Subject: Camera submarine for our hobby range

Hello,

We supply hobby shops and clubs with radio-controlled boats, and our customers keep asking for a submarine with a camera. We'd like you to design one. We expect to sell about 2,000 a year, ready built, and we are aiming at a works cost of 380 euros with its electronics.

It will be used in ponds and swimming pools, in fresh or chlorinated water. It should run at 5 m and survive 10 m. People want to stop and look at things, so it must submerge on the spot, without way on, within 30 seconds. Submerged speed should be at least 1.8 km/h. It must float upright by itself. If the signal is lost, the battery runs low or water gets in, it must come up unaided. Owners want to see at the poolside whether there is water inside.

Ready to run it must weigh under 8.5 kg and fit our 860 x 330 x 320 mm carton. It will be grabbed by whatever sticks out: 30 N on the tip of a diving plane must not bend or break anything. A propeller stalled by weed, at 0.09 N m, must not burn anything out.

Please build it round items we already stock:
- a sealed 12 V, 2.2 Ah lead battery, 178 x 35 x 61 mm, 67 mm over its tags, 0.96 kg;
- standard 5 V servos, 40 x 20 x 37 mm, 0.3 N m;
- a six-channel 40 MHz receiver;
- a 12 V board camera of about 30 g, which looks ahead, with its picture brought out through a watertight connector.

Apart from the servos, motors should total no more than 70 W. Owners will charge and service it with ordinary hand tools.

I understand that you have machining, moulding, sheet-metal and printing under your own roof, and regular suppliers for castings, forgings, extrusions, rubber, springs, circuit boards and finishing. That should cover whatever you choose.

Kind regards

---

**What the water and the owner demand**

1. **Loads.** Ten metres of water is 0.1 MPa. The boat must displace its own mass, under 8.5 litres, and change that on command. The hard knocks are 30 N on a plane's tip and 0.09 N m at a stalled propeller.

**Keeping a small dry space inside a large boat**

2. **A wet hull round a sealed tube.** If the outside were the pressure hull, every window and seam would need a seal. The 176 mm barrel, 434 mm long, would alone displace π/4 x 1.76² x 4.34 = 10.6 litres, so the boat would need over 10 kg to dive. I let the outer hull flood and keep the equipment in a tube.

3. **The tube.** It is clear polycarbonate, 133 x 123 x 340 mm, so a leak can be seen through the hull's windows. Taken as endlessly long, it buckles at 2300 / (4 x 0.86) x (5/64)³ = 0.32 MPa, three times the load. It is extruded stock, with only its ends bored for the flanges.

4. **Flat covers, 8 mm thick.** At 10 m a plain cover sees about 1.26 x 0.1 x (65/8)² = 8 MPa. The rear cover's central hole roughly doubles that, still far below polycarbonate's 60 MPa. Six nuts hold each.

5. **One flange for both ends.** Turned from aluminium, each 170 x 50 mm flange would start as 3 kg of bar, which the price rules out. I mould it in ABS with pockets for both sets of fittings, so one mould serves bow and stern. Four M6 rods draw the flanges onto the tube's O-rings. Spacers stop them 0.2 to 0.6 mm further in.

**Sinking while standing still**

6. **A bag and a roller pump.** Planes do nothing without way on. A piston tank of 60 mm bore needs 88 mm of stroke for 250 ml, a spindle as long again, and 141 N at 5 m. A 320 ml bag over the battery uses room that is free anyway. Afloat, the boat has about 0.21 kg of buoyancy in reserve, so some 0.1 litre is spare.

7. **Pump speed.** The motor's 3.17 mm shaft rolls three 18 mm rollers round the hose, a reduction of 13.4 without gears. At 7,800 rpm and 1.1 ml a turn this gives 10.7 ml/s, or 250 ml in 23 s. The rollers shut the hose at rest, so there is no valve.

8. **Nothing may trap air.** The canopy holds 2/3 x π x 120 x 38² = 363 ml, more than the bag. It has a 5 mm vent, and the arch above has four of 2.5 mm with the same total area.

9. **Weight low down.** Three steel weights sit on a rod 90 mm below the axis, and slotted steel discs trim the boat. By estimate the centre of mass lies 18 mm below the centre of buoyancy. A stalled propeller then heels the boat by asin(0.09 / (7.7 x 9.81 x 0.018)), about 4°.

**Getting motion out without letting water in**

10. **Turning rods.** Each control passes through a brass bolt on a 3.95 mm rod that rocks in an O-ring. A sliding rod would carry water and grit through its seal. Two more such rods work the switches from outside.

11. **Two servos.** One works the rudder, the other all four planes. At 0.5 m/s the planes' 0.0099 m² feels about 1.5 N, at most 15 mm from the shafts: 0.022 N m against 0.15 rated. The stern horn is driven below its shaft and the bow arm above, so the two pairs tilt in opposite senses and pitch the boat.

12. **Shafts for a hand's grip.** Both cross shafts are 6.35 mm stainless 303. At the bow, 30 N acts 59 mm outside the sleeve's screw hole: 1,770 N mm over 13 mm³ is 136 MPa. At the stern, 30 x 68 / 16.3 = 125 MPa in the 5.5 mm stub. The steel yields near 240 MPa. In ABS a stern plane would come near yield where its boss ends, at 30 x 51 / 56 = 27 MPa before the notch there counts, so it is glass-filled nylon, which bears about 90 MPa when soaked. The shaft loads the fin's knuckle with 61 N, and the fin presses 61 x 49 / 34 = 88 N on the propeller ring's lip, up to 3 mm out. Over 8 mm of its length, a lip 1.5 mm thick would take 88 MPa and dent; this one is 3 mm thick and takes 22 MPa.

13. **Direct propeller drive.** A 40 W motor turns a 40 mm propeller of 41 mm pitch. At 0.5 m/s I expect about 2 N of drag, or 1 W of useful work, so a gearbox earns nothing. A ball bearing carries the stub shaft, and a lip seal keeps the water out. A slotted cup drives the propeller shaft and lets the tail come off. Ahead thrust goes through a washer into the tail bush, not into the motor.

**Coming home when something fails**

14. **Two fused branches.** At full throttle a stalled motor draws 7 A and opens the drive's 4 A fuse. The pump and its control board have their own 3 A resetting fuse, and empty the bag when the receiver falls silent, the battery is low or either leak probe is wet.

15. **Cables.** Wires run through holes in the bulkheads, and none crosses a moving joint. Leads to the front module have loops of slack. No two plugs on a board are alike. Silicone hoses are tied on their barbs.

**How it is made**

- Hull, flanges, frames, bulkheads: moulded ABS. Printing is too slow for 2,000 large shells a side, and thermoforming cannot form their lugs and rebates. The shells part on the centreline, where the hatches and vents open; those edges lean 3.5° so that the mould can shut on them.
- Windows, dome, canopy, bag case: moulded polycarbonate. The tube is sawn and turned, the covers are routed from sheet.
- Arms, stern planes and propeller: glass-filled nylon. Pump: acetal.
- Shafts and fittings: turned stainless and brass; weights: turned steel; seal housing: turned aluminium. Links and pushrods: bent wire.
- Spacers, sleeves and pillars: sawn tube, with no tools to pay for.
- Motor plate, bottom plate, nose strips, trim discs: laser-cut sheet, folded where needed.
- Cover bolts' seals: moulded rubber. Circuit boards: FR4.
- Bought: motors, servos, battery, catalyst, radio, camera, sensors, bag, bearing, seals, hoses and fasteners.

**How it goes together**

1. Build the flanges with their glands, rods, arms and modules.
2. Build the frame from tie rods, ring frames, spacers and weights.
3. Stack the chassis, tying each hose while its barb is in reach.
4. Slide in tube and chassis, join the leads and draw up the flanges.
5. Fit the covers, then the tail, and clamp the pushrods.
6. Fit shells, bow planes, canopy, arch and nose.
7. Trim through the open keel, then close it with the bottom plate.

To charge, the owner removes the nose and the front cover. This keeps live contacts out of the water and lets the battery breathe, but it opens a seal each time. Shut in again, the battery can still give off hydrogen beside sparking brushes. At 8 mA per Ah, as in fast charging, its six cells would give 6 x 2.2 x 0.008 x 0.45 = 0.05 litre an hour, and bring the tube's 3.7 litres of air to the 4% that burns in three hours. A 12 mm catalyst capsule below the black charging post turns the gas into water. It is rated for 0.1 litre an hour in air with 1% of hydrogen; its life beside silicone hoses is to be tested.

**Check against the brief**

- Carton: met, 774 x 290 x 285 mm in 860 x 330 x 320 mm.
- Mass: met, 7.7 kg against 8.5 kg; to float at all, it must weigh less than the 7.8 litres of water it displaces.
- 5 m running, 10 m survival: tube and covers have margin; flanges and seals to be tested.
- Submerging within 30 s: 23 s by calculation; to be tested, since the rollers are driven by friction and could slip.
- 1.8 km/h submerged: to be tested.
- Upright: by estimate; to be tested in a tub.
- Surfacing unaided: provided for while the pump works and little has leaked in, to be tested; otherwise not met yet. If the pump itself fails, the shut hose keeps the water in and the boat stays down. So it does once more than about 0.2 litre has leaked into the tube. The 45 x 30 mm steel weight over the bottom plate must therefore be slotted, and drop off its rod and out through the plate when a probe is wet or the pump or its supply fails: 43 cm³ x 6.85 g = 0.29 kg in water lifts the boat with its bag full, or with 0.4 litre leaked in and the bag empty. Still open are how a failed pump is noticed, the release, and the trim without the weight.
- 30 N on a plane: met for the shafts and, by calculation, for the stern planes and the propeller ring's lip; not shown for the bow planes, and not met yet for the linkage. At the trailing corner of a stern plane's tip, 30 N also puts up to 30 x 0.029 = 0.9 N m on the linkage, which forces the 0.3 N m servo back. A sprung saver between each cross shaft and its arm must give way first, since one at the servo stops helping when the 21 mm arm inside the flange meets the rear cover, 16 mm away. The savers' room is not settled. The bow planes are ABS: the 30 x 40 = 1,200 N mm where their boss ends must still be set against the section and its notch, and if that comes near yield they need glass-filled nylon too. To be tested.
- Stalled propeller: at full throttle the fuse opens; its time is to be tested. Not met yet at part throttle: at three quarters a stall draws only 7 x 0.75² = 3.9 A, which the fuse carries while the motor takes 12 x 3.9 = 47 W as heat. The speed controller must cut off a stalled motor, or the motor needs a thermal switch.
- Pond and pool water: the wet metal is stainless, brass, nickelled steel or bare aluminium; corrosion to be tested. The aluminium spacers and seal housing touch stainless steel, so they must be anodised first.
- Motors: met, 40 + 30 = 70 W at 12 V.
- Stocked battery, servos, receiver and camera: met. The camera looks ahead through the front cover and dome, and its picture leaves by a watertight M12 socket in the front flange.
- Seeing a leak: met if the boat is rolled on its side, which brings the water to the windows; upright, a small leak lies below their view.
- Hand tools: met for charging and for opening hull, covers and flanges, which are held by screws and nuts; windows and dome are cemented.
- 380 euros: not costed; parts, moulds and assembly must be priced before release. Shared moulds, sawn tube, stock motors and the gearless pump serve it.

There is no automatic depth or attitude control; the pilot holds both.

**A boat left on the bottom, a forced servo and an overheated motor**

The model that follows doesn't yet have the drop weight, the shafts' savers, the cut-off for a stalled motor or the anodising. All four hold up its release.

design.py (build123d, millimetres) builds the pieces and their assembly, and ends with product, the parts list, where each made piece names the folder of its shop programs. Its other words: bodies: what moves as one, the first standing still; joins: how the copies of a body hold; joints: a tree, each at 0 in the pose drawn; loops: pins that close a linkage; couples: gears, screws, belts and cables; cables: drawn only; order: each copy with the way it comes from, and how far; show: about six seconds of the product at work; yearly: how many are made in a year; spec: the ratings, loads, sizes and flows of such a product; drives: what moves each axis. Part 1 of 4:

FILE: design.py
"""Radio-controlled camera submarine: a free-flooding ABS hull round a sealed clear tube.

The nose tip is at y = 0 and the stern at +y; +x is port. Heights are measured from the hull's axis.
"""

import functools
import math

from build123d import *


# Ballast: the boat displaces 7.8 litres and, wired and with its threads cut, floats at 205 draft with 0.21 kg in reserve.
# The bag takes 0.32 litres, 0.1 more than a dive needs. Each trim disc is worth 19 g in water. A nominal boat carries seven, over the
# bottom plate, and the rod has room for as many again: 135 g of trim each way.
# The centre of mass lies 18 below the centre of buoyancy.

# ---- The boat
LENGTH, BEAM, HEIGHT = 774, 290, 285
AXIS = 130  # the hull's axis above the floor
MID = 325  # the middle of the pressure hull
WALL = 2
DRAFT = 1
SHUT_OFF = 3.5  # the lean of an edge along which a mould's halves shut on each other
SEAM = 0.2

# ---- Side shells
HULL_R, HULL_FORE, HULL_AFT = 88, 112, 546
HULL_LAP, HULL_FLOAT = 6, 1.5  # nose and cone reach under the shells' ends, whose float takes up the pressure hull's length
LAP_PLAY, LAP_LEAD, SHELL_TONGUE = 0.3, (0.4, 1), 1.2
DECK_Z, DECK_HALF, DECK_FORE, DECK_AFT = 103, 43, 158, 494
KEEL_Z, KEEL_HALF, KEEL_FLAT = -121, 41, 174
SHOULDER_R, BLEND_R = 6, 12
WINDOW_YS = (MID - 97, MID, MID + 97)
WINDOW = (62, 40)
PANE_PLAY, PANE_FLAT = 0.3, 0.7  # a flat at each end of a pane, under the grille's rim, leaves room for the gate's vestige
LIFT_YS, LIFT_Z, LIFT_SLOT = (MID - 92, MID + 92), 57, (12, 21)
VENT_YS, VENT = tuple(MID + 31 * k for k in range(-2, 3)), (34, 9)
VENT_SHIFT = 7  # each half of a vent is centred this far beyond the seam, so that its edges lean there too
FORE_HATCH_HALF, FORE_HATCH_END = 25, 146
AFT_HATCH_HALF, AFT_HATCH_START = 36, 499
SWITCH_HATCH_HALF, BOW_SLOT = 38, (14, 10)
LUG_YS, LUG_Z, LUG_D, LUG_HALF = (MID - 135, MID + 135), 105.5, 8, 6.5
SHELL_SCREW_ZS = (89, -100)
GRILLE_R, GRILLE_SUNK, GRILLE_BAR, GRILLE_PITCH = 24, 10, 3, 26
GRILLE_FOOT, GRILLE_SCREW_OUT, GRILLE_HOLE, GRILLE_PILOT = (5.6, 2.4), 4.8, 1.9, 1.3

# ---- Nose and dome
DOME_END, DOME_BASE_R = 43, 69
DOME_R = (DOME_BASE_R**2 + DOME_END**2) / (2 * DOME_END)
NOSE_ARC = 190
NOSE_LIP_R, NOSE_LAND = 85.2, 10  # the lip's bore, and how far it runs forward into the skin
PORTHOLE_Y, PORTHOLE, PORTHOLE_FRAME = 75, (40, 15), (56, 24)
PORTHOLE_ANGLES = (0, 90, 180, 270)
STRIP_ANGLES, NOSE_SCREW_Y = (76, 104, 270), 95
STRIP_R, STRIP_W, STRIP_T, STRIP_END, STRIP_HOLE = 72, 10, 1.52, 5, 3.4
CLINCH = (6.3, 1.5, 4.2, 0.9)  # body and shank of the strips' M3 nuts

# ---- Canopy and arch
CANOPY_HALF, CANOPY_R = 122, 40
CANOPY_LIP, CANOPY_LIP_T, CANOPY_LIP_L = 3, 1.6, 34
ARCH_W, ARCH_WAIST, ARCH_FOOT = 44, 28, -19
ARCH_SCREW_YS = (MID - 14, MID + 14)
HATCH_D, HATCH_TOP, HATCH_FLOOR = 34, 48, 46.5
HATCH_VENT, HATCH_VENT_R = 2.5, 10.5
CANOPY_VENT = 5  # lets the canopy's air out through the hatch

# ---- Tail
CONE_LIP, CONE_END, CONE_TIP_R = 3, 680, 11
CONE_SLOPE = (HULL_R - 0.5 - CONE_TIP_R) / (CONE_END - HULL_AFT - CONE_LIP)
RAIL_H, RAIL_T = 10, 2
RAIL_ROOT, ROOT_EDGE = 1, 0.8  # the radius at each lip's root, and the chamfer on what stands between the lips
FIN_T, FIN_ROOT, FIN_TIP_X, FIN_TIP_Y = 3, 593, 105, 607
FIN_SCREW_YS, FIN_SCREW_OUT = (618, 662), 6.5
RING_R, RING_WALL, RING_END = 26, 2.4, 700
RING_LIP, ARM_FOOT = (3, 3), (3.5, 3)  # the lips that take the fins, and the flare where the arms stand on the ring
RING_LIP_END, ARM_RIB = RING_END - 2.5, (2.6, 3)  # lips and fins stop short of the stern horn's swing; the rib along each arm's inner edge
CONE_LAP_R = 84.4  # the bore of the lip under the shells
CONE_PILOT, CONE_PILOT_PLAY = (3, 4), 0.1  # width and reach of the six ribs that centre the cone on the rear cover
BRACKET_FORE, BRACKET_SCREW = 668, (672, 21)
RUDDER_Y, RUDDER_HALF, RUDDER_NOTCH, RUDDER_TAB, RUDDER_CORNER = 726, 45, 27, 11, 15
KNUCKLE_D, RUDDER_HORN_Z = 6, 24
HINGE_PIN, HINGE_SEAT, HINGE_BORE = (2, 18), 2.05, (2.1, 9)  # each pin is shut in between its bore's floor and a screw in its seat
HINGE_SCREW = (2.6, 8)
HINGE_PIN_Z = RUDDER_HALF - HINGE_SCREW[1] - SEAM - HINGE_PIN[1]  # its inner end
STERN_Y, STERN_KNUCKLE = 711, (30, 38)
STERN_ROOT, STERN_SPAN = 38.3, 66
STERN_BOSS_D, STERN_LEAD, STERN_GAP = 8.8, -4.6, 0.5  # a fin's knuckle and a plane's boss; the plane's leading edge, and its gap to the fin
KNUCKLE_WEB = (5.4, 32)  # blends the knuckle into its fin: thickness at the shaft, and reach forward
BOW_Y, BOW_Z, BOW_ROOT = 186, 75, 89
PLANE_T, PLANE_BORE, PLANE_WALL, PLANE_SEAT = 4.4, 16, 1.85, 1.25  # the socket's depth, its wall at the bow, and the wall under its screw
SHAFT_D, GROUND_D, SLIP_BORE, ROD_EDGE = 4, 3.95, 4.1, 0.4
# A hand's 30 N on a bow plane's tip bends the shaft to 140 MPa, alike at the ear, the sleeve's screw and the stub.
BOW_SHAFT_D, BOW_STUB_D, BOW_BORE = 6.35, 5, 6.5
STERN_SHAFT_D, STERN_STUB_D, STERN_BORE = BOW_SHAFT_D, 5.5, 5.6  # each stub runs in a fin's knuckle and carries a plane
STUB_CONE = 1.5  # from a stub up to its bar
BOW_SOCKET, STERN_SOCKET = (5.1, 10), (STERN_BORE, 12)  # a plane's bore, and its screw's place from the root
BORE_STOCK = 0.4  # a fin's or a plane's bore is moulded so much smaller, and then drilled
FLAT_DEPTH, FLAT_L = 0.5, 4.8  # the flat under each arm's set screw
FLAT_R, BOW_FLAT_R = SHAFT_D / 2 - FLAT_DEPTH, BOW_SHAFT_D / 2 - FLAT_DEPTH
ROD_LEAD, ROD_FLAT_L, ROD_RAMP = (0.3, 0.8), 4, 30  # a control rod's ends and flats slope, so that they pass its O-ring
PROP_D, PROP_PITCH, PROP_BLADES, PROP_HUB, PROP_MID = 40, 41, 3, (9, 16), 7
BLADE_HALF = 48  # half the angle that a blade's root takes up on the hub
PROP_THREAD_D, PROP_TAP, THRUST_WASHER = 3, 10, (9, 3.2, 1)

# ---- Pressure hull
TUBE_OD, TUBE_ID, TUBE_L, TUBE_EDGE = 133, 123, 340, 0.5
TUBE_SEAT = (123.2, 9)  # both ends are bored for the flanges; between them the tube is as extruded, within 1 on the diameter
FLANGE_D, FLANGE_BORE, FLANGE_T = 170, 100, 50
FLANGE_RIM, FLANGE_SHOULDER, FLANGE_WEB = 33, 40, (17.5, 21.8)
FLANGE_VENT, FLANGE_VENT_ANGLES = 5, tuple(side + s * a for side in (0, 180) for s in (1, -1) for a in (9, 35))  # flood the pockets behind the cover
BARREL_IN, BARREL_OUT, SPIGOT_R = 61.7, 65.9, 61.2
PAD_IN, PAD_OUT, PAD_HALF = 56, 60.5, 24
BOLT_R = 75
COVER_BOLT_ANGLES, TIE_ANGLES = tuple(range(0, 360, 60)), (45, 135, 225, 315)
MODULE_R, MODULE_ANGLES = 54, tuple(range(30, 360, 60))
COVER_D, COVER_T, COVER_HOLE = 166, 8, 6.6
COVER_RING, COVER_GROOVE = (124, 3.5), (4.8, 2.7)
TUBE_RING = (120, 4)
GLAND_X, GLAND_IN, INLET_IN = 12, 16, 20
GLAND_HEX, GLAND_POST, GLAND_SHANK = 15.875, 23, 12.5
GLAND_SEAT, GLAND_LEAD = (6.4, 2.4), (0.4, 0.8)  # for the rod's O-ring; the lead-in opens wider than the free ring
INLET_HEX, INLET_HEAD, INLET_SHANK = 22.225, 5, 14
INLET_BORE, INLET_TAP, THREAD_RUN_OUT = 5, 8, 2.5
CONE_SEAL = (11, 8, 5)

# ---- Outer frame
FRAME_T, FRAME_WEB, FRAME_R, FRAME_BORE = 8, 2.5, 84.5, 135
FRAME_PILOT, SERVO_PILOT, FRAME_RIB_X = (2, 11), (2.3, 11), 12
KEEL_EYE, KEEL_EYE_AT = (9, 4), (28, -80)
SPACER_OD, SPACER_WALL = 7.938, 0.8
MID_SPACER, FORE_SPACER, AFT_SPACER, BRIDGE_SPACERS = 150, 101, 96, (41, 38)
FRAME_YS = (MID - (MID_SPACER + FRAME_T) / 2, MID + (MID_SPACER + FRAME_T) / 2)
TIE_L = 420
BRIDGE_T, BRIDGE_EAR_T, BRIDGE_EAR_TOP = 15, 4.2, BOW_Z + 7
BRIDGE_WEB, BRIDGE_WEB_DIP, BRIDGE_GUSSET = 2.5, (-12, -24, 68), (49, 69.5)  # the web dips between two x to a z that clears the bow arm
BRIDGE_Y = FRAME_YS[0] - FRAME_T / 2 - 6.8 - BRIDGE_SPACERS[0]  # its aft face
PLATE, PLATE_T, PLATE_BEND = (77.4, 170, 8), 1.52, 1.6
PLATE_SCREW_X, PLATE_HOLE, FOOT_AT, FOOT = 10, 3, (26, 74), (20, 8)
SOLE_Z = FOOT[1] + PLATE_T - AXIS
WEIGHT_Z, WEIGHT_ROD, WEIGHT_ROD_PLAY = -90, (6, 206), 0.1
WEIGHT_A, WEIGHT_B, WEIGHT_EDGE = (38, 31), (45, 30), 1
TRIM_DISC, TRIM_DISCS, WEIGHT_BORE = (45, 1.9), 7, 6.2
TRIM_SLOT, WEIGHT_NECK = 4.7, (4.5, 3)  # a disc's slot passes only the rod's neck, with the last collar pushed back against the frame
SLIDING_WEIGHT_Y = 266.8  # level trim; 3.5 mm further aft sinks the stern by a degree
COLLAR, COLLAR_EDGE = (14, 7), 0.4
WEIGHT_ROD_Y = FRAME_YS[1] + FRAME_T / 2 - WEIGHT_ROD[1]
WEIGHT_NECK_AT = WEIGHT_ROD[1] - FRAME_T - COLLAR[1] - 1 - WEIGHT_NECK[1]  # from the rod's front end

# ---- Linkages
ARM_HUB, ARM_T, ARM_HOLES, ARM_SCREW_Z, ARM_WINDOW = (12, 6), 2.5, (11, 18), 3.5, 3.1
HUB, HUB_GRIP = (9, 5), 0.06  # the knurled brass hub in each arm
BOW_CUP_D, BOW_HUB_D, BOW_HUB_BORE = 14, 11, 6.4  # the stern horn takes the same hub
HORN_R, HORN_CRANK = 9.5, 29  # the stern horn's lower blade leans forward, square to its pushrod's fall
WIRE_D, WIRE_BEND, PUSHROD_BEND = 2, 2.5, 3
WIRE_JOG, WIRE_TAIL = 2 * PUSHROD_BEND + 0.5, 7  # a pushrod's Z-bend is all curve, so that it cannot slide in its eye
EYE_D, EYE_LAND = WIRE_D + 0.1, 0.8  # a horn's eye is countersunk from both sides, so that the bend passes
LINK_L, LINK_LEG = 55, 7
CONNECTOR, CONNECTOR_HOLE, CONNECTOR_FLOOR, CONNECTOR_PIN, CONNECTOR_NUT = (6, 8), 2.5, 1.6, (3, 7.2), ARM_T + 0.1
CONNECTOR_JOURNAL, CONNECTOR_BORE = 3.05, 3.1
WET_ARM_Z = BOW_Z + ARM_HOLES[1] - CONNECTOR_HOLE
DRY_ARM_Z = PAD_OUT - GLAND_SHANK - 0.2 - ARM_HUB[1]
CONTROL_ROD_L = WET_ARM_Z - DRY_ARM_Z
ROD_Z, LINK_Z = WET_ARM_Z + CONNECTOR_HOLE, DRY_ARM_Z - CONNECTOR_HOLE
INNER_X, OUTER_X = (GLAND_X + r for r in ARM_HOLES)
PUSHROD_WAY = (OUTER_X + 0.5, ROD_Z - 1.5)  # through the ring frames
BOW_ARM_X = OUTER_X - (WIRE_JOG + ARM_T) / 2  # its inboard face, to starboard
BRIDGE_EAR = (BOW_ARM_X + ARM_HUB[1] + SEAM, BOW_ARM_X + ARM_HUB[1] + SEAM + BRIDGE_EAR_T)
CONTROL_Y = HULL_AFT - COVER_T - GLAND_IN
SWITCH_Y = HULL_FORE + GLAND_IN
SWITCH_TRAVEL = 4.8
HORN_X = SEAM - STERN_KNUCKLE[0]  # the stern horn's outer face
HORN_EYE = (STERN_Y - HORN_R * math.sin(math.radians(HORN_CRANK)), -HORN_R * math.cos(math.radians(HORN_CRANK)))  # y and z
LOOP_X, LOOP_AFT, LOOP_TOP = HORN_X + (ARM_T - WIRE_JOG) / 2, STERN_Y + 18, 15
LOOP_FOOT = HORN_EYE[1] - (LOOP_AFT - HORN_EYE[0]) * math.tan(math.radians(HORN_CRANK))  # the loop's last leg lies square to the blade
STERN_JOG = (644, 31)  # y and z of the step in the stern planes' pushrod
BOW_SLEEVE_D, BOW_SLEEVE_WALL, BOW_SLEEVE_SPAN, BOW_SLEEVE_SCREW_X = 7.938, 0.7, (BRIDGE_EAR[1] + SEAM, BOW_ROOT - SEAM), 84
BOW_SLEEVE_BORE = BOW_SLEEVE_D - 2 * BOW_SLEEVE_WALL
SLEEVE_D, SLEEVE_BORE, SLEEVE_SPAN, SLEEVE_SCREW_X = BOW_SLEEVE_D, BOW_SLEEVE_BORE, (17, STERN_KNUCKLE[0] - SEAM), 22  # the stern sleeve ends short of the rudder's swing

# ---- Propeller line
MOTOR_D, MOTOR_SHAFT, MOTOR_BOSS, MOTOR_HOLES = 36, (3.17, 14), (13, 3.4), 12.5
DRIVE_MOTOR_L, PUMP_MOTOR_L, PUMP_SHAFT_L, MOTOR_PLATE_D = 50, 57, 18, 62
MOUNT_D, MOUNT_T, MOUNT_R, MOUNT_ANGLES, MOUNT_HOLE = 57, 3.42, 25, (90, 210, 330), 32
HOUSING_RING, HOUSING_GAP, HOUSING_FLANGE, HOUSING_SPIGOT, HOUSING_L = (38, 2), 1.5, 3.5, 2.5, 19
HOUSING_PILOT, HOUSING_PILOT_BORE = (16, COVER_T + MOUNT_T - 1), 13.03  # reaches through cover and plate, and centres the motor by its boss
BONDED_SEAL = (7.5, 3.2, 1)
BEARING, BEARING_AT, BEARING_SEAT = (4, 13, 5), 5, 12.99
LIP_SEAL, LIP_SEAL_AT, LIP_SEAL_MOUTH = (4, 11, 6), 11, 11.8  # a cone from the bearing's shoulder centres the seal and leads it in
STUB_SLEEVE, STUB_L, STUB_D, STUB_FLOAT = (9, 11.2), 36, 3.98, 0.8  # the float takes up the cover's thickness
STUB_BORE, SET_SCREW_AT = (3.2, 10), 4.5
STUB_Y = HULL_AFT + BEARING_AT - STUB_FLOAT - STUB_SLEEVE[1]
CUP, CUP_Y, CUP_SLOT, CUP_LEAD, CUP_FUNNEL = (11, 20), 566, (2.2, 7), 2, 8
BUSH, BUSH_FLANGE = (7, 12), (10, 1.5)
PROP_SHAFT_Y, PROP_SHAFT_L = 578, 116
PROP_SHOULDER = CONE_END + BUSH_FLANGE[1] + SEAM - PROP_SHAFT_Y  # takes the thrust washer and the nut
DRIVE_PIN, DRIVE_PIN_AT = (2, 10), 4
CLIP_GROOVE = (3.2, 0.7)
CLIP_AT = CONE_END - BUSH[1] - SEAM - CLIP_GROOVE[1] - PROP_SHAFT_Y

# ---- Chassis in the tube
BULKHEAD_R, BULKHEAD_T = 60.3, 2
RUNNER_R, RUNNER_ANGLES = TUBE_ID / 2 - 0.1, (235, 305)  # the chassis stands on these, and rides up in a narrow tube
BULKHEAD_YS = (226, 264, 356, 388, 420, 452)  # front faces
SIDE_ROD_X, LOW_ROD = 54, (38, -41)
SIDE_ROD_L, LOW_ROD_L = 325, 240
PILLAR, PILLAR_LENGTHS = (8, 4.4), (60, 30, 6, 2)
LONG_PILLAR, MID_PILLAR = PILLAR_LENGTHS[:2]
WIRE_WAY, WIRE_WAY_D, TOP_WAY_Z = (41, -17), 13, 47
BATTERY, BATTERY_Z = (61, 178, 35), -30.5
BATTERY_TAG, TAG_BLADE = (8, 6), (4.8, 0.8, 8)  # a tag's place from each end and its height; its blade is a 4.8 quick-connect tab (F1)
RECEPTACLE, RECEPTACLE_AT = (3.6, 7, 18), 1  # insulated; its mouth's place from the tag's bend
TAG_X, TAG_BAY = BATTERY[0] / 2 + BATTERY_TAG[1] - TAG_BLADE[1] / 2, 5  # the bulkheads are open so far below the tags
BATTERY_PLAY = 1.3  # at each side and on top
BATTERY_PAD = (50, 15, 13)  # as the battery's end squeezes it, from 16
BATTERY_STRIP, BATTERY_STRIP_Z = (150, 10, 2), -42  # foam, which takes up that play in the bulkheads' windows
BATTERY_TOP = BATTERY_Z + BATTERY[2] / 2
CASE_R, CASE_FLOOR, CASE_WALL, CASE_EDGE = BULKHEAD_R, 9, 1.6, 2.6
CASE_GATE, CASE_GATE_ROOM = (CASE_R + CASE_FLOOR) / 2, 8  # the gate's height on the closed end, and the hole for its vestige in the bulkhead ahead
CASE_L = BULKHEAD_YS[4] - BULKHEAD_YS[1] - BULKHEAD_T - SEAM
BAG, BAG_AT = (88, 122, 36), (331, 29.5)
PUMP_Z, TRACK_R, PUMP_FLOOR, PUMP_ROOM, PUMP_CAP, PUMP_EAR, PUMP_TOP = -31, 22.1, 4, 14.5, 2.5, 28, 21
HOSE_LEDGE = (32, 2)  # bore and height: keeps the hose, 10.7 wide when flat, under the rollers, in a channel of 12.5
ROLLER, ROLLER_PIN, ROLLER_FLOAT, ROLLER_EDGE = (18, 11.9), 4, 0.3, 0.3
ROLLER_ORBIT = (ROLLER[0] + MOTOR_SHAFT[0]) / 2
ROLLER_ANGLES, CARRIER_D, CARRIER_T = (270, 30, 150), 2 * ROLLER_ORBIT + 6, 2
PUMP_HOSE, HOSE, HOSE_BEND, BARB_L = (7, 4), (6, 3), 10, 8
HOSE_R, HOSE_Z = TRACK_R - PUMP_HOSE[0] / 2, -1
HOSE_TIE, HOSE_TIE_BITE, HOSE_TIE_AT, HOSE_JOG_Y = (2.5, 1), 0.4, 1.5, 480
MODULE_D, MODULE_T = 116, 3
SERVO, SERVO_TOP, SERVO_LUG, SERVO_HOLES, SERVO_OUT = (20, 40, 37), 30, 20, (5, 24), 10
SERVO_X, SERVO_Y = INNER_X + ARM_HOLES[0], CONTROL_Y - LINK_L - SERVO_OUT
SERVO_BOLT, POWER_BOLT = (10, 27), (24, 32)
SERVO_RING_Y = HULL_AFT - COVER_T - FLANGE_T  # its aft face
SERVO_BRIDGE_Y = SERVO_Y - SERVO[1] / 2 - 0.5  # its aft face
SERVO_BOSS = SERVO_RING_Y - SERVO_Y - SERVO[1] / 2 - 0.5
SERVO_BRIDGE_BOSS = SERVO[1] + 1 - MID_PILLAR
SERVO_SOCKET, SERVO_SOCKET_AT, MOTOR_WAY = (6, 10, 12), (28, -13), (-20, -35)
MOTOR_SOCKET, MOTOR_SOCKET_AT, PLUG_NOSE, PLUG_GRIP = (10.2, 5.2, 13), (-43, 13), 6, 8
POST, CAMERA_SCREW_X, CAMERA_BOSS, FUSE_Z = (37, 12), 16, 3, 32
CATALYST = (12, 0, 12, 1)  # a solid capsule below the black post, in reach when the front cover is off
POWER_BOARD, POWER_BOARD_Z, BOARD_TAB, BOARD_TAB_X = (80, 30), -24, 8, 12
POWER_PLATE_Y = HULL_FORE + FLANGE_T + MODULE_T  # its aft face
SWITCH_PLATE_Y = POWER_PLATE_Y + POWER_BOARD[1] + MODULE_T  # its aft face
SWITCH_PAD_Y = SWITCH_Y + LINK_L - SWITCH_TRAVEL / 2 - POWER_PLATE_Y - POWER_BOARD[1] / 2
CONTROL_BOARD, CONTROL_BOARD_Z, CONTROL_SCREW_X, CONTROL_STANDOFF = (84, 42), 15, 37, 5
BOARD_T, SWITCH_PINS, FUSE_WIRES = 1.6, (7.8, 1.6), (4.8, 1.45)  # pitch and hole
SWITCH_POLES = 5.6
POWER_PLUGS = {"battery": (8, -4.5), "fuse": (-11, -5), "controller": (8, 6), "posts": (-34, -6), "pump board": (34, 6), "camera": (34, -6)}
CONTROL_PLUGS = {"supply": (26, -14), "pump": (9, -14), "receiver": (-13.5, 16), "pressure": (-14, -16), "leak": (-26, -16)}
RECEIVER, CONTROLLER, RADIO_AT = (32, 36, 14), (32, 36, 22), (19, 25)
TEE_Y, UNION_Y, CROSSING_Y, ELBOW_H = 414, 440, 411, 4
PUMP_Y = BULKHEAD_YS[5] + BULKHEAD_T  # the motor's face
HOSE_Y = PUMP_Y + PUMP_FLOOR + (HOSE_LEDGE[1] + PUMP_ROOM) / 2
SENSOR_Y, PROBE_Z = BULKHEAD_YS[3] + BULKHEAD_T, -54
INLET_Y = HULL_AFT - COVER_T - INLET_IN
ELBOW_Z = INLET_SHANK - PAD_OUT + ELBOW_H  # its barb's axis

UP, DOWN, AFT, FORE, PORT, STARBOARD = (0, 0, 1), (0, 0, -1), (0, 1, 0), (0, -1, 0), (1, 0, 0), (-1, 0, 0)
SIDES = (1, -1)
ON_FLOOR = (Align.CENTER, Align.CENTER, Align.MIN)
CUT, KEEP = Mode.SUBTRACT, Mode.INTERSECT


# ---- Drawing aids
def polar(r, angle):
    return r * math.cos(math.radians(angle)), r * math.sin(math.radians(angle))


def outline(*corners, plane=Plane.XY):
    """A face through corners (u, v) or (u, v, radius) that looks along the plane's normal."""
    face = Face(Wire.make_polygon([c[:2] for c in corners]))
    if face.normal_at().Z < 0:
        face = Face(Wire.make_polygon([c[:2] for c in corners[::-1]]))
    for c in corners:
        if len(c) == 3:
            face = face.fillet_2d(c[2], [face.vertices().sort_by_distance(c[:2])[0]])
    return plane.from_local_coords(face)


def half_section(*corners):
    """An outline in (radius, z), to be revolved about z."""
    return outline(*corners, plane=Plane.XZ)


def peg(d, start, end, draft=0):
    """A round solid, d across at its start, that narrows toward its end by the draft."""
    way = Vector(end) - Vector(start)
    plane = Plane(start, z_dir=way)
    if not draft:
        return Solid.make_cylinder(d / 2, way.length, plane)
    return Solid.make_cone(d / 2, d / 2 - way.length * math.tan(math.radians(draft)), way.length, plane)


def block(xs, ys, zs):
    (x0, x1), (y0, y1), (z0, z1) = sorted(xs), sorted(ys), sorted(zs)
    return Solid.make_box(x1 - x0, y1 - y0, z1 - z0, Plane((x0, y0, z0)))


def hexagon(across_flats, z=0):
    return outline(*(polar(across_flats / math.sqrt(3), a) for a in range(0, 360, 60)), plane=Plane.XY.offset(z))


def bent(points, radius, d, bore=0):
    """A wire or hose along the points, with round bends."""
    with BuildPart() as part:
        with BuildLine() as path:
            FilletPolyline(*points, radius=radius)
        with BuildSketch(Plane(points[0], z_dir=Vector(points[1]) - Vector(points[0]))):
            Circle(d / 2)
            if bore:
                Circle(bore / 2, mode=CUT)
        sweep(path=path.wire())
    return part.part


def ring(outside, bore, length, edge=0):
    """A plain sleeve, washer or rod on z = 0, with its outer edges broken."""
    with BuildPart() as part:
        Cylinder(outside / 2, length, align=ON_FLOOR)
        if edge:
            chamfer(part.edges().filter_by(GeomType.CIRCLE), edge)
        if bore:
            Cylinder(bore / 2, length, align=ON_FLOOR, mode=CUT)
    return part.part


# ---- Outer hull
@functools.cache
def hull_form(inset):
    """The port half of the hull, a little too long: a barrel with the deck and the keel blended in."""
    radius = HULL_R - inset
    with BuildPart() as deck:
        with BuildSketch(Plane.YZ):
            add(outline((92, 40), (92, 72), (DECK_FORE, DECK_Z, 25), (DECK_AFT, DECK_Z, 25), (HULL_AFT, 66), (HULL_AFT, 40)))
            if inset:
                offset(amount=-inset, kind=Kind.INTERSECTION)
        extrude(amount=DECK_HALF - inset, dir=PORT, taper=DRAFT)
        fillet(deck.faces().sort_by(Axis.X)[-1].edges().filter_by(lambda e: e.center().Z > 67), SHOULDER_R - inset)
    with BuildPart() as keel:
        with BuildSketch(Plane.YZ):
            with BuildLine():
                flat = Line((MID - KEEL_FLAT / 2, KEEL_Z), (MID + KEEL_FLAT / 2, KEEL_Z))
                fore = TangentArc(flat @ 0, (MID - 235, -62), tangent=(-1, 0))
                aft = TangentArc(flat @ 1, (MID + 235, -62), tangent=(1, 0))
                Polyline(aft @ 1, (MID + 235, -40), (MID - 235, -40), fore @ 1)
            make_face()
            if inset:
                offset(amount=-inset, kind=Kind.INTERSECTION)
        extrude(amount=KEEL_HALF - inset, dir=PORT, taper=DRAFT)
        fillet(keel.faces().sort_by(Axis.X)[-1].edges().filter_by(lambda e: e.center().Z < -70), SHOULDER_R - inset)
    with BuildPart() as form:
        revolve(outline((0, 60), (0, 590), (radius, 590), (radius, 60), plane=Plane.ZY), Axis.Y, 180)
        add([deck.part, keel.part])
        on_barrel = lambda p: abs(math.hypot(p.X, p.Z) - radius) < 0.01 and p.X > 0.1 and 70 < p.Y < 580
        fillet([e for e in form.edges() if on_barrel(e @ 0.5)], BLEND_R + inset)
    return form.part


def seam_openings():
    """What is cut from a shell along its seam. Each opening widens toward the seam."""
    half, lean, past = PLATE[1] / 2 + 1, math.tan(math.radians(SHUT_OFF)), 5
    fore, aft, keel, vent = HULL_FORE - 30, HULL_AFT + 30, KEEL_HALF - WALL, VENT[0] / 2 + VENT_SHIFT
    with BuildPart() as openings:
        with BuildSketch(Plane.XY.offset(60)):  # vents under the canopy, and the openings over both flanges
            with Locations(*((-VENT_SHIFT, y) for y in VENT_YS)):
                Ellipse(vent, VENT[1] / 2 / math.cos(math.asin(VENT_SHIFT / vent)))
            add(outline((-past, fore), (FORE_HATCH_HALF, fore), (FORE_HATCH_HALF, FORE_HATCH_END - FORE_HATCH_HALF * lean, 22), (-past, FORE_HATCH_END + past * lean)))
            add(outline((-past, AFT_HATCH_START - past * lean), (AFT_HATCH_HALF, AFT_HATCH_START + AFT_HATCH_HALF * lean, 4), (AFT_HATCH_HALF, aft), (-past, aft)))
        extrude(amount=80)
        with BuildSketch(Plane.XY.offset(-65)):  # over the switch levers, and where the bottom plate closes the keel
            add(outline((-past, fore), (SWITCH_HATCH_HALF, fore), (SWITCH_HATCH_HALF, FORE_HATCH_END, 6), (-past, FORE_HATCH_END + (SWITCH_HATCH_HALF + past) * lean)))
            wide = half + (keel + past) * lean
            add(outline((-past, MID - wide), (keel, MID - half), (keel, MID + half), (-past, MID + wide)))
        extrude(amount=-80)
    return openings.part


def grille_screws():
    """Where the screws bear on a grille's six feet: x along the boat from the window's middle, y across it, z out from the barrel's crest."""
    end, side = (size / 2 + GRILLE_SCREW_OUT for size in WINDOW)
    seats = [*((s * end, 0) for s in SIDES), *((s * GRILLE_PITCH / 2, t * side) for s in SIDES for t in SIDES)]
    return [(x, y, math.sqrt(HULL_R**2 - y**2) - HULL_R + GRILLE_FOOT[1]) for x, y in seats]


def shell_half(lug_hole):
    """A side shell as it lies to port; lug_hole is a pilot or a clearance hole."""
    with BuildPart() as shell:
        add(hull_form(0))
        add(block((0, 100), (HULL_FORE + HULL_FLOAT, HULL_AFT - HULL_FLOAT), (-130, 130)), mode=KEEP)
        for y, toward in zip(LUG_YS, (1, -1)):  # the lugs that join the shells, and the canopy's stops
            add(peg(LUG_D, (0, y, LUG_Z), (LUG_HALF, y, LUG_Z), DRAFT))
            stop = MID - toward * (CANOPY_HALF + CANOPY_LIP + SEAM)
            extrude(outline((y + toward * 3, DECK_Z - 1), (y + toward * 3, DECK_Z + 2), (stop, DECK_Z + 2), (stop, DECK_Z - 1), plane=Plane.YZ), 11, taper=DRAFT)
        add(hull_form(WALL), mode=CUT)
        add(peg(2 * (HULL_R - SHELL_TONGUE), (0, HULL_FORE, 0), (0, HULL_FORE + HULL_FLOAT + HULL_LAP, 0)), mode=CUT)  # the rebate for the nose's lip
        for y in ARCH_SCREW_YS:
            add(peg(6, (DECK_HALF - 1, y, SHELL_SCREW_ZS[0]), (DECK_HALF - 8, y, SHELL_SCREW_ZS[0]), DRAFT))
        with BuildSketch(Plane.YZ.offset(20)):
            with Locations(*((y, 0) for y in WINDOW_YS)):
                SlotOverall(*WINDOW)
                with Locations(*(seat[:2] for seat in grille_screws())):
                    Circle(GRILLE_PILOT / 2)
            with Locations(*((y, LIFT_Z) for y in LIFT_YS)):
                RectangleRounded(*LIFT_SLOT, 3)
            with Locations((BOW_Y, BOW_Z)):
                SlotOverall(*BOW_SLOT, rotation=90)
            with Locations(*((y, z) for y in FRAME_YS for z in SHELL_SCREW_ZS)):
                Circle(1.45)
            with Locations(*((y, SHELL_SCREW_ZS[0]) for y in ARCH_SCREW_YS)):
                Circle(1)
        extrude(amount=80, mode=CUT)
        for y in LUG_YS:
            add(peg(lug_hole, (0, y, LUG_Z), (LUG_HALF, y, LUG_Z)), mode=CUT)
        add(seam_openings(), mode=CUT)
    return shell.part


def make_port_shell():
    return shell_half(1.7)


def make_starboard_shell():
    with BuildPart() as shell:
        add(shell_half(2.4))
        mirror(about=Plane.YZ, mode=Mode.REPLACE)
    return shell.part


def hull_barrel(radius):
    """The hull under a side window, in the window's frame: z outward from the skin, x along the boat."""
    return peg(2 * radius, (-60, 0, -HULL_R), (60, 0, -HULL_R))


def blister(radius):
    half = (WINDOW[0] - WINDOW[1]) / 2 + 1
    with BuildPart() as part:
        with BuildSketch(Plane.XY.offset(-GRILLE_SUNK)):
            SlotCenterToCenter(2 * half, 2 * radius)
            split(bisect_by=Plane.XZ)
        revolve(axis=Axis((0, 0, -GRILLE_SUNK), PORT))
    return part.part


def make_window_grille():
    with BuildPart() as rim:
        with BuildSketch(Plane.XY.offset(-6)):
            SlotOverall(WINDOW[0] + 9, WINDOW[1] + 9)
        extrude(amount=10, taper=DRAFT)
        add(hull_barrel(HULL_R + 1.8), mode=KEEP)
    with BuildPart() as grille:
        with BuildSketch(Plane.XY.offset(-6)):
            Rectangle(90, GRILLE_BAR + 0.5)
            with GridLocations(GRILLE_PITCH, 0, 2, 1):
                Rectangle(GRILLE_BAR + 0.5, 60)
        extrude(amount=22, taper=DRAFT)
        add(blister(GRILLE_R), mode=KEEP)
        add([rim.part, *(peg(GRILLE_FOOT[0], (x, y, z), (x, y, -6), -DRAFT) for x, y, z in grille_screws())])
        add([blister(GRILLE_R - 2.8), hull_barrel(HULL_R), *(peg(GRILLE_HOLE, (x, y, z), (x, y, -6)) for x, y, z in grille_screws())], mode=CUT)
    return grille.part


def make_window_pane():
    with BuildPart() as pane:
        with BuildSketch(Plane.XY.offset(-6)):
            SlotOverall(WINDOW[0] - PANE_PLAY, WINDOW[1] - PANE_PLAY)
            Rectangle(WINDOW[0] - PANE_PLAY - 2 * PANE_FLAT, WINDOW[1], mode=KEEP)
        extrude(amount=8)
        add(hull_barrel(HULL_R - 0.2), mode=KEEP)
        add(hull_barrel(HULL_R - 1.8), mode=CUT)
    return pane.part


def nose_point(y, inset=0):
    """Radius and slope, in degrees, of the nose's skin at y, or of a layer under it."""
    centre = Edge.make_three_point_arc(*nose_arc()).arc_center
    slope = math.asin((centre.Y - y) / (NOSE_ARC - inset))
    return centre.X + (NOSE_ARC - inset) * math.cos(slope), math.degrees(slope)


def nose_arc():
    fore, aft = Vector(DOME_BASE_R, DOME_END), Vector(HULL_R, HULL_FORE)
    chord = aft - fore
    rise = NOSE_ARC - math.sqrt(NOSE_ARC**2 - chord.length**2 / 4)
    return fore, (fore + aft) / 2 + Vector(chord.Y, -chord.X).normalized() * rise, aft


def nose_form(inset, start=DOME_END, end=HULL_FORE):
    """The nose as a solid about z, which points aft from the tip of the dome."""
    with BuildPart() as form:
        with BuildSketch(Plane.XZ):
            with BuildLine():
                skin = ThreePointArc([(nose_point(y, inset)[0], y) for y in (start, (start + end) / 2, end)])
                Polyline(skin @ 1, (0, end), (0, start), skin @ 0)
            make_face()
        revolve(axis=Axis.Z)
    return Rot(0, 0, 45) * form.part


def porthole(angle, size, taper=0, length=22):
    """A prism that stands out through the nose at one of its small windows."""
    with BuildPart() as prism:
        with BuildSketch(Plane((*polar(66, angle), PORTHOLE_Y), (*polar(1, angle + 90), 0), (*polar(1, angle), 0))):
            SlotOverall(*size)
        extrude(amount=length, taper=taper)
    return prism.part


def nose_screw_seat(angle):
    """Where a screw bears on the nose, with z out of the skin and x toward the stern."""
    r, slope = nose_point(NOSE_SCREW_Y)
    return Rot(0, 0, angle) * Pos(r, 0, NOSE_SCREW_Y) * Rot(0, slope + 90, 0) * Rot(0, 0, 180)


def dome_seat(inside=False):
    """The cone that the dome's rim is glued to, or the opening in it."""
    lip, seat = DOME_END - 5, DOME_BASE_R - 2.6
    side = ((seat - 4.9, lip), (seat - 1.2, DOME_END + 2)) if inside else ((seat - 2.9, lip), (seat, DOME_END))
    return Solid.revolve(half_section((0, lip), *side, (0, side[1][1])), 360, Axis.Z)


def nose_lip():
    """Two arcs that reach into the shells' rebates, and leave the hatches and the strips free."""
    outer, tip, root = HULL_R - SHELL_TONGUE - LAP_PLAY, HULL_FORE + HULL_LAP, HULL_FORE - NOSE_LAND
    section = ((NOSE_LIP_R - 0.15, root), (NOSE_LIP_R + 0.9, root), (HULL_R - 1, HULL_FORE), (outer, HULL_FORE), (outer - 0.05, tip - LAP_LEAD[1]), (outer - LAP_LEAD[0], tip), (NOSE_LIP_R, tip))
    with BuildPart() as lip:
        revolve(half_section(*section), Axis.Z)
        for half, side in zip((FORE_HATCH_HALF + 2, SWITCH_HATCH_HALF), SIDES):
            extrude(outline((-half, root), (half, root), (half + 0.3, tip), (-half - 0.3, tip), plane=Plane.XZ), HULL_R, dir=(0, side, 0), mode=CUT)
    return lip.part


def make_nose(drilled=True):
    with BuildPart() as frames:
        add([porthole(a, PORTHOLE_FRAME, DRAFT) for a in PORTHOLE_ANGLES])
        add(nose_form(-0.8), mode=KEEP)
    with BuildPart() as nose:
        add([nose_form(0), frames.part])
        add(nose_form(WALL, DOME_END + 2, HULL_FORE + 1), mode=CUT)
        add([nose_lip(), dome_seat()])
        add(dome_seat(inside=True), mode=CUT)
        add([porthole(a, PORTHOLE) for a in PORTHOLE_ANGLES], mode=CUT)
        for a in PORTHOLE_ANGLES:  # the panes' pegs
            for side in SIDES:
                add(Rot(0, 0, a) * peg(2.2, (66, side * (PORTHOLE[0] / 2 + 4), PORTHOLE_Y), (88, side * (PORTHOLE[0] / 2 + 4), PORTHOLE_Y)), mode=CUT)
        if drilled:
            add([nose_screw_seat(a) * peg(3.4, (0, 0, 1), (0, 0, -4)) for a in STRIP_ANGLES], mode=CUT)
    return nose.part


def make_nose_pane():
    with BuildPart() as plug:
        add(porthole(0, (PORTHOLE[0] - 0.2, PORTHOLE[1] - 0.2)))
        add([peg(2, (66, side * (PORTHOLE[0] / 2 + 4), PORTHOLE_Y), (88, side * (PORTHOLE[0] / 2 + 4), PORTHOLE_Y)) for side in SIDES])
        add(nose_form(-0.4), mode=KEEP)
    with BuildPart() as pane:
        add(porthole(0, (PORTHOLE_FRAME[0] - 2, PORTHOLE_FRAME[1] - 4)))
        add(nose_form(WALL + 0.08), mode=KEEP)
        add(plug.part)
        add(nose_form(WALL + 1.4), mode=CUT)
    return pane.part


def make_dome():
    with BuildPart() as dome:
        with BuildSketch(Plane.XZ):
            with Locations((0, DOME_R)):
                Circle(DOME_R)
            add(outline((0, DOME_END - 1.5), (DOME_BASE_R, DOME_END - 1.5), (DOME_BASE_R, DOME_END), (0, DOME_END)))  # the rim's land
            with Locations((0, DOME_R)):
                Circle(DOME_R - WALL, mode=CUT)
            Rectangle(DOME_R, DOME_END, align=Align.MIN, mode=KEEP)
        revolve(axis=Axis.Z)
    return dome.part


def canopy_form(inset):
    with BuildPart() as form:
        Sphere(CANOPY_R - inset, arc_size1=0, align=ON_FLOOR)
        scale(by=((CANOPY_HALF - inset) / (CANOPY_R - inset), 1, 1), about=(0, 0, 0))
    return form.part


def make_canopy():
    with BuildPart() as canopy:
        add(canopy_form(0))
        with BuildSketch():  # a lip round each end
            Ellipse(CANOPY_HALF + CANOPY_LIP, CANOPY_R + CANOPY_LIP)
            Rectangle(2 * (CANOPY_HALF - CANOPY_LIP_L), 4 * CANOPY_R, mode=CUT)
        extrude(amount=CANOPY_LIP_T)
        add([canopy_form(WALL), peg(CANOPY_VENT, (0, 0, CANOPY_R - WALL - 1), (0, 0, CANOPY_R), -DRAFT)], mode=CUT)
    return canopy.part


def arch_form(out, foot=ARCH_FOOT):
    """The room under the arch, grown by out: it lies on the canopy and on the deck's sides."""
    knee = Vector(DECK_HALF + out, -6)
    touch = Vector(polar(CANOPY_R + out, math.degrees(math.acos((CANOPY_R + out) / knee.length) + math.atan2(knee.Y, knee.X))))
    toe = (knee.X + (knee.Y - foot) * math.tan(math.radians(0.6)), foot)
    with BuildPart() as form:
        with BuildSketch(Plane.XZ):
            with BuildLine():
                Polyline(touch, knee, toe, (-toe[0], foot), (-knee.X, knee.Y), (-touch.X, touch.Y))
                ThreePointArc(touch, (0, CANOPY_R + out), (-touch.X, touch.Y))
            make_face()
        extrude(amount=ARCH_W, both=True)
    return form.part


def make_arch():
    half, waist = ARCH_W / 2, ARCH_WAIST / 2
    side = ((half, ARCH_FOOT), (waist - 0.5, 27, 12), (half, 34, 2), (half, 60))
    with BuildPart() as arch:
        add(arch_form(WALL))
        extrude(outline(*side, *((-c[0], *c[1:]) for c in side[::-1]), plane=Plane.YZ), 60, both=True, mode=KEEP)
        revolve(half_section((0, 34), (HATCH_D / 2 + 0.25, 34), (HATCH_D / 2, HATCH_TOP, 1), (HATCH_D / 2 - 3, HATCH_TOP), (HATCH_D / 2 - 3.5, HATCH_FLOOR), (0, HATCH_FLOOR)), Axis.Z)
        add([arch_form(0, ARCH_FOOT - 1), peg(HATCH_D - 3.6, (0, 0, 30), (0, 0, HATCH_FLOOR - WALL), DRAFT), peg(3.1, (0, 0, 40), (0, 0, 50))], mode=CUT)
        with Locations((0, 0, HATCH_FLOOR)), PolarLocations(HATCH_VENT_R, 4):
            Cylinder(HATCH_VENT / 2, 3 * WALL, mode=CUT)
        for y in ARCH_SCREW_YS:
            add(peg(2.9, (-60, y - MID, SHELL_SCREW_ZS[0] - DECK_Z), (60, y - MID, SHELL_SCREW_ZS[0] - DECK_Z)), mode=CUT)
    return arch.part


def make_hatch_handle():
    top = HEIGHT - AXIS - DECK_Z - HATCH_FLOOR
    with BuildPart() as handle:
        revolve(half_section((0, 0), (9, 0), (8.9, top - 0.6, 3.2), (0, top)), Axis.Z)
        with BuildSketch():
            Rectangle(20, 2.2)
            Rectangle(2.2, 20)
        extrude(amount=top + 1, taper=2, mode=KEEP)
        add(peg(3, (0, 0, 0), (0, 0, -WALL)))
    return handle.part


def cone_radius(y):
    return CONE_TIP_R + (CONE_END - y) * CONE_SLOPE


def cone_form(inset, start=0):
    """The half section of the tail cone, filled in to z, which points aft from the rear cover."""
    length, thick = CONE_END - HULL_AFT, inset * math.hypot(1, CONE_SLOPE)
    tip = CONE_TIP_R - thick + inset * CONE_SLOPE
    return half_section((0, start), (HULL_R - inset, start), (HULL_R - 0.5 - inset, CONE_LIP - (thick - inset) / CONE_SLOPE), (tip, length - inset), (0, length - inset))


def cone_rail(reach):
    """Two lips along the cone, out to the radius reach, that take the root of a fin."""
    length = CONE_END - HULL_AFT
    slant = Plane((CONE_TIP_R, 0, length), AFT, Vector(CONE_SLOPE, 0, -1))
    with BuildPart() as rail:
        for side in SIDES:
            root = ((FIN_T / 2 - RAIL_ROOT - 0.1, 1), (FIN_T / 2 - RAIL_ROOT - 0.1, 0.05), (FIN_T / 2 + 0.03, 0.05, RAIL_ROOT))
            lip = (*root, (FIN_T / 2 + 0.3, -RAIL_H), (FIN_T / 2 + RAIL_T - 0.1, -RAIL_H), (FIN_T / 2 + RAIL_T + 0.2, 1))
            extrude(outline(*((side * u, -v, *r) for u, v, *r in lip), plane=slant), 120, both=True)
        extrude(outline((0, 0), (reach + 2, 0), (reach, length - 0.4), (0, length - 0.4), plane=Plane.XZ), 10, both=True, mode=KEEP)
    return rail.part


def cone_lap():
    """The section of the lip that reaches forward under the shells' ends."""
    outer = HULL_R - WALL - LAP_PLAY
    return half_section((CONE_LAP_R - 0.15, 6), (CONE_LAP_R, -HULL_LAP), (outer - LAP_LEAD[0], -HULL_LAP), (outer - 0.05, LAP_LEAD[1] - HULL_LAP), (outer, 0), (HULL_R - 1, 0), (HULL_R - 1.5, CONE_LIP - 0.5))


def cone_pilot():
    """A rib inside the cone's lip that reaches over the rear cover's rim, with a lead-in."""
    (width, reach), inner, outer = CONE_PILOT, COVER_D / 2 + CONE_PILOT_PLAY, CONE_LAP_R + 0.5
    side = ((inner - 0.07, 7), (inner + 0.03, 1 - reach), (inner + 0.9, -reach), (outer, -reach), (outer, CONE_LIP), (inner + 0.6, 7))
    with BuildPart() as rib:
        extrude(half_section(*side), width, both=True)
        extrude(outline((width / 2, 7), (width / 2 - 0.2, -reach), (0.2 - width / 2, -reach), (-width / 2, 7), plane=Plane.YZ), HULL_R, dir=PORT, mode=KEEP)
    return rib.part


def root_edges(edges, y):
    """Those edges of a fin or an arm, drawn about the station y, that run along the cone between a rail's lips."""
    reach = lambda p: max(abs(p.X), abs(p.Z)) - cone_radius(p.Y + y)
    return [e for e in edges if all(abs(reach(e @ t) - SEAM) < 0.01 for t in (0, 1)) and e.length > RAIL_H]


def fin_screws():
    return [(cone_radius(y) + FIN_SCREW_OUT, y) for y in FIN_SCREW_YS]

def make_tail_cone(drilled=True):
    length = CONE_END - HULL_AFT
    with BuildPart() as bosses:
        add([peg(10.4, (*polar(BOLT_R, a), 0), (*polar(BOLT_R, a), 40), -DRAFT) for a in TIE_ANGLES])
        add(peg(BUSH[0] + 4, (0, 0, length - BUSH[1]), (0, 0, length), -DRAFT))
        revolve(cone_form(WALL / 2), Axis.Z, mode=KEEP)
    with BuildPart() as cone:
        revolve(cone_form(0), Axis.Z)
        add([Rot(0, 0, a) * cone_rail(cone_radius(FIN_ROOT) - 1) for a in (0, 180)])
        add([Rot(0, 0, a) * cone_rail(RING_R - 1) for a in (90, 270)])
        fillet(cone.edges().filter_by(GeomType.HYPERBOLA).filter_by(lambda e: e.length > RAIL_H), RAIL_ROOT)
        revolve(cone_form(WALL, -1), Axis.Z, mode=CUT)
        revolve(cone_lap(), Axis.Z)
        add([bosses.part, *(Rot(0, 0, a) * cone_pilot() for a in COVER_BOLT_ANGLES)])
        for a in TIE_ANGLES:
            add([peg(6.6, (*polar(BOLT_R, a), 3), (*polar(BOLT_R, a), 45), -DRAFT), peg(3.4, (*polar(BOLT_R, a), 0), (*polar(BOLT_R, a), 3))], mode=CUT)
        seat = (0, 0, length - BUSH[1])
        add(peg(BUSH[0], seat, (0, 0, length)) if drilled else peg(BUSH[0] - 0.4, seat, (0, 0, length - WALL), DRAFT), mode=CUT)
        for side in SIDES if drilled else ():
            add([peg(3.2, (side * x, -6, y - HULL_AFT), (side * x, 6, y - HULL_AFT)) for x, y in fin_screws()], mode=CUT)
            y, z = BRACKET_SCREW
            add(peg(2.2, (-6, side * z, y - HULL_AFT), (6, side * z, y - HULL_AFT)), mode=CUT)
    return cone.part


def make_fin(drilled=True):
    """The port fin about the stern shaft's centre; turned over, it is the starboard one."""
    inner, outer = STERN_KNUCKLE
    edge, front, back = STERN_LEAD - STERN_GAP, FIN_ROOT - STERN_Y, CONE_END - STERN_Y - 0.3
    with BuildPart() as fin:
        with BuildSketch(Plane.XY.offset(-FIN_T / 2)):
            add(outline((cone_radius(FIN_ROOT) + SEAM, front), (FIN_TIP_X, FIN_TIP_Y - STERN_Y, 4), (FIN_TIP_X, edge, 2), (outer, edge), (outer, 0), (inner, 0),
                        (inner, RING_LIP_END - STERN_Y), (RING_R + SEAM, RING_LIP_END - STERN_Y), (RING_R + SEAM, back), (cone_radius(CONE_END - 0.3) + SEAM, back)))
        extrude(amount=FIN_T)
        chamfer([e for e in fin.edges().filter_by(Plane.XY) if e.center().X > 70 and e.center().Y < edge - 0.1], 0.9)
        chamfer(root_edges(fin.edges(), STERN_Y), ROOT_EDGE)
        add(peg(PLANE_T, (outer - 2, edge - 2.4, 0), (FIN_TIP_X - 3, edge - 2.4, 0)))  # the bead on the trailing edge
        add(peg(STERN_BOSS_D, (inner, 0, 0), (outer, 0, 0)))
        thick, reach = KNUCKLE_WEB
        extrude(outline((0, thick / 2), (-reach, FIN_T / 2), (-reach, -FIN_T / 2), (0, -thick / 2), plane=Plane.YZ.offset(inner)), outer - inner, dir=PORT)
        add(peg(STERN_BORE if drilled else STERN_BORE - BORE_STOCK, (inner, 0, 0), (outer, 0, 0)), mode=CUT)
        add([peg(3.2, (x, y - STERN_Y, -3), (x, y - STERN_Y, 3)) for x, y in fin_screws()], mode=CUT)
    return fin.part


def make_rudder_bracket(drilled=True):
    """The propeller's ring with the two arms that carry the rudder, about the rudder's hinge line."""
    fore, aft = CONE_END - RUDDER_Y, RING_END - RUDDER_Y
    heel = CONE_END - (RING_R - CONE_TIP_R) / CONE_SLOPE - RUDDER_Y
    with BuildPart() as bracket:
        for side in SIDES:
            arm = ((heel, RING_R + SEAM), (BRACKET_FORE - RUDDER_Y, RUDDER_HALF, 2), (0, RUDDER_HALF), (0, RUDDER_NOTCH), (aft, RUDDER_NOTCH),
                   (aft, RING_R - 1), (fore, RING_R - 1), (fore, CONE_TIP_R + SEAM))
            extrude(outline(*((c[0], side * c[1], *c[2:]) for c in arm), plane=Plane.YZ), FIN_T / 2, both=True)
            add(peg(KNUCKLE_D, (0, 0, side * RUDDER_NOTCH), (0, 0, side * RUDDER_HALF)))
            rib = ((FIN_T / 2, RUDDER_NOTCH), (ARM_RIB[0], RUDDER_NOTCH + 0.1), (ARM_RIB[0], RUDDER_NOTCH + 1.5), (FIN_T / 2, RUDDER_NOTCH + ARM_RIB[1]))
            extrude(outline(*((x, side * z) for x, z in rib), *((-x, side * z) for x, z in rib[::-1]), plane=Plane.XZ), -fore - 1, dir=FORE)
            y, z = BRACKET_SCREW
            add(peg(2.2, (-3, y - RUDDER_Y, side * z), (3, y - RUDDER_Y, side * z)), mode=CUT)
        chamfer(root_edges(bracket.edges(), RUDDER_Y), ROOT_EDGE)
        with BuildPart():
            add(peg(2 * RING_R, (0, fore, 0), (0, aft, 0)))
            tip, slot = RING_R + RING_LIP[0], FIN_T / 2 + 0.1
            for side in SIDES:
                lips = ((0, slot - 0.4), (tip, slot + 0.1), (tip, slot + RING_LIP[1], 0.5), (0, slot + RING_LIP[1] + 0.5))
                foot = ((ARM_FOOT[0], RING_R - 1), (ARM_FOOT[0], RING_R), (FIN_T / 2 - 0.2, RING_R + ARM_FOOT[1]))
                for half, end in ((lips, RING_LIP_END), (foot, RING_END)):
                    corners = (*half, *((-c[0], *c[1:]) for c in half[::-1] if c[0]))
                    extrude(outline(*((c[0], side * c[1], *c[2:]) for c in corners), plane=Plane.XZ.offset(-fore)), end - CONE_END, dir=AFT)
            extrude(outline((0, fore), (tip, fore + 0.4), (tip, aft - 0.4), (0, aft), (-tip, aft - 0.4), (-tip, fore + 0.4)), 30, both=True, mode=KEEP)
        add(peg(2 * (RING_R - RING_WALL), (0, fore, 0), (0, aft, 0), -DRAFT), mode=CUT)
        if drilled:
            add(peg(HINGE_SEAT, (0, 0, -RUDDER_HALF), (0, 0, RUDDER_HALF)), mode=CUT)
    return bracket.part


def eye(bore=EYE_D):
    """The hole for a pushrod's Z-bend, about z: a short land between two countersinks."""
    out = ARM_T / 2
    mouth = (EYE_D - EYE_LAND) / 2 + out
    land = bore / 2 + out - mouth
    return Solid.revolve(half_section((0, -out), (mouth, -out), (bore / 2, -land), (bore / 2, land), (mouth, out), (0, out)), 360, Axis.Z)


def make_rudder(drilled=True):
    notch, back = RUDDER_NOTCH - SEAM, KNUCKLE_D / 2 + 0.5
    half = ((-RUDDER_TAB, notch), (back, notch), (back, RUDDER_HALF), (LENGTH - RUDDER_Y, RUDDER_HALF, RUDDER_CORNER))
    with BuildPart() as rudder:
        extrude(outline(*half, *((c[0], -c[1], *c[2:]) for c in half[::-1]), plane=Plane.YZ), FIN_T / 2, both=True)
        chamfer([e for e in rudder.edges().filter_by(Plane.YZ) if e.center().Y > back + 1], 0.9)
        for side in SIDES:
            add(peg(KNUCKLE_D, (0, 0, side * notch), (0, 0, side * (notch - 11.5))))
        with BuildPart() as horn:
            extrude(outline((0, -4), (ARM_HOLES[0] + 4.5, -4, 3), (ARM_HOLES[0] + 4.5, 3, 3), (0, 16), plane=Plane.XY.offset(RUDDER_HORN_Z - 2)), 4)
            extrude(outline((0, RUDDER_HORN_Z - 1.25), (20, RUDDER_HORN_Z - 0.95), (20, RUDDER_HORN_Z + 0.95), (0, RUDDER_HORN_Z + 1.25), plane=Plane.XZ), 20, both=True, mode=KEEP)
        if drilled:
            add(Pos(ARM_HOLES[0], 0, RUDDER_HORN_Z) * eye(), mode=CUT)
            add([peg(HINGE_BORE[0], (0, 0, side * notch), (0, 0, side * (notch - HINGE_BORE[1]))) for side in SIDES], mode=CUT)
    return rudder.part


def foil(x, lead, trail, thick):
    """A symmetric section across x, thickest at its shaft or a little behind it."""
    crest = max(0, lead + 8)
    nose = Edge.make_ellipse(crest - lead, thick / 2, Plane((x, crest, 0), FORE, PORT), -90, 90)
    flanks = [Edge.make_tangent_arc((x, crest, s * thick / 2), AFT, (x, trail, s * 0.5)) for s in SIDES]
    return Face(Wire([nose, *flanks, Edge.make_line((x, trail, 0.5), (x, trail, -0.5))]))


def plane_socket(bore, drilled=True):
    if not drilled:
        return peg(bore - BORE_STOCK, (0, 0, 0), (PLANE_BORE, 0, 0), 0.5)
    return Solid.revolve(outline((0, 0), (0, bore / 2), (PLANE_BORE, bore / 2), (PLANE_BORE + 0.3 * bore, 0)), 360, Axis.X)


def dive_plane(span, root, tip, corner, socket, boss, drilled):
    """A plane on its shaft along x; root and tip are the leading and trailing edges, and boss is the diameter and length round the socket."""
    bore, screw = socket
    outside, seat = boss[0] / 2, bore / 2 + PLANE_SEAT
    with BuildPart() as plane:
        loft([foil(0, *root, PLANE_T), foil(span, *tip, PLANE_T - 1)], ruled=True)
        extrude(outline((0, root[0] - 1), (span, tip[0] - 1, corner + 1), (span, tip[1] - 0.2, corner), (0, root[1] - 0.2, corner)), 5, both=True, mode=KEEP)
        revolve(outline((0, 0), (0, outside), (boss[1], outside), (PLANE_BORE + 8, 1), (PLANE_BORE + 8, 0)), Axis.X)  # the shaft's socket
        add([plane_socket(bore, drilled), peg(2.2, (screw, 0, -5), (screw, 0, 5))], mode=CUT)
        add([peg(4.6, (screw, 0, s * seat), (screw, 0, s * 5)) for s in SIDES], mode=CUT)
    return plane.part


def make_bow_plane(drilled=True):
    return dive_plane(BEAM / 2 - BOW_ROOT, (-14, 37), (-13, 22), 4, BOW_SOCKET, (BOW_SOCKET[0] + 2 * PLANE_WALL, PLANE_BORE - 2), drilled)


def make_stern_plane(drilled=True):
    return dive_plane(STERN_SPAN, (STERN_LEAD, 39), (STERN_LEAD, 29), 3, STERN_SOCKET, (STERN_BOSS_D, PLANE_BORE - 1), drilled)


def blade_side(share):
    """All that lies ahead of a blade's face (share -0.5), its back (0.5) or its middle (0)."""
    def point(r, angle):
        thick = (3.4 - 0.11 * r) * (1 - 0.3 * (angle / 55) ** 2)
        return (*polar(r, angle), PROP_MID - PROP_PITCH * angle / 360 + share * thick)
    return Solid.extrude(Face.make_surface_from_array_of_points([[point(r, a) for a in range(-66, 67, 11)] for r in range(2, 24, 3)]), (0, 0, -30 + 4 * share))


def blade_sector():
    """The room ahead of a blade's middle: as wide as the blade at its edges, and wider toward the hub's face."""
    run = (PROP_MID + PROP_PITCH * BLADE_HALF / 360) * math.tan(math.radians(SHUT_OFF))
    with BuildPart() as sector:
        with BuildSketch():
            add(Pos(polar(-run, BLADE_HALF)) * outline((0, 0), polar(PROP_D, -BLADE_HALF), polar(PROP_D, BLADE_HALF)))
            Circle(PROP_D / 2 + 2, mode=KEEP)
        extrude(amount=PROP_HUB[1], taper=SHUT_OFF)
        add(blade_side(0), mode=KEEP)
    return sector.part
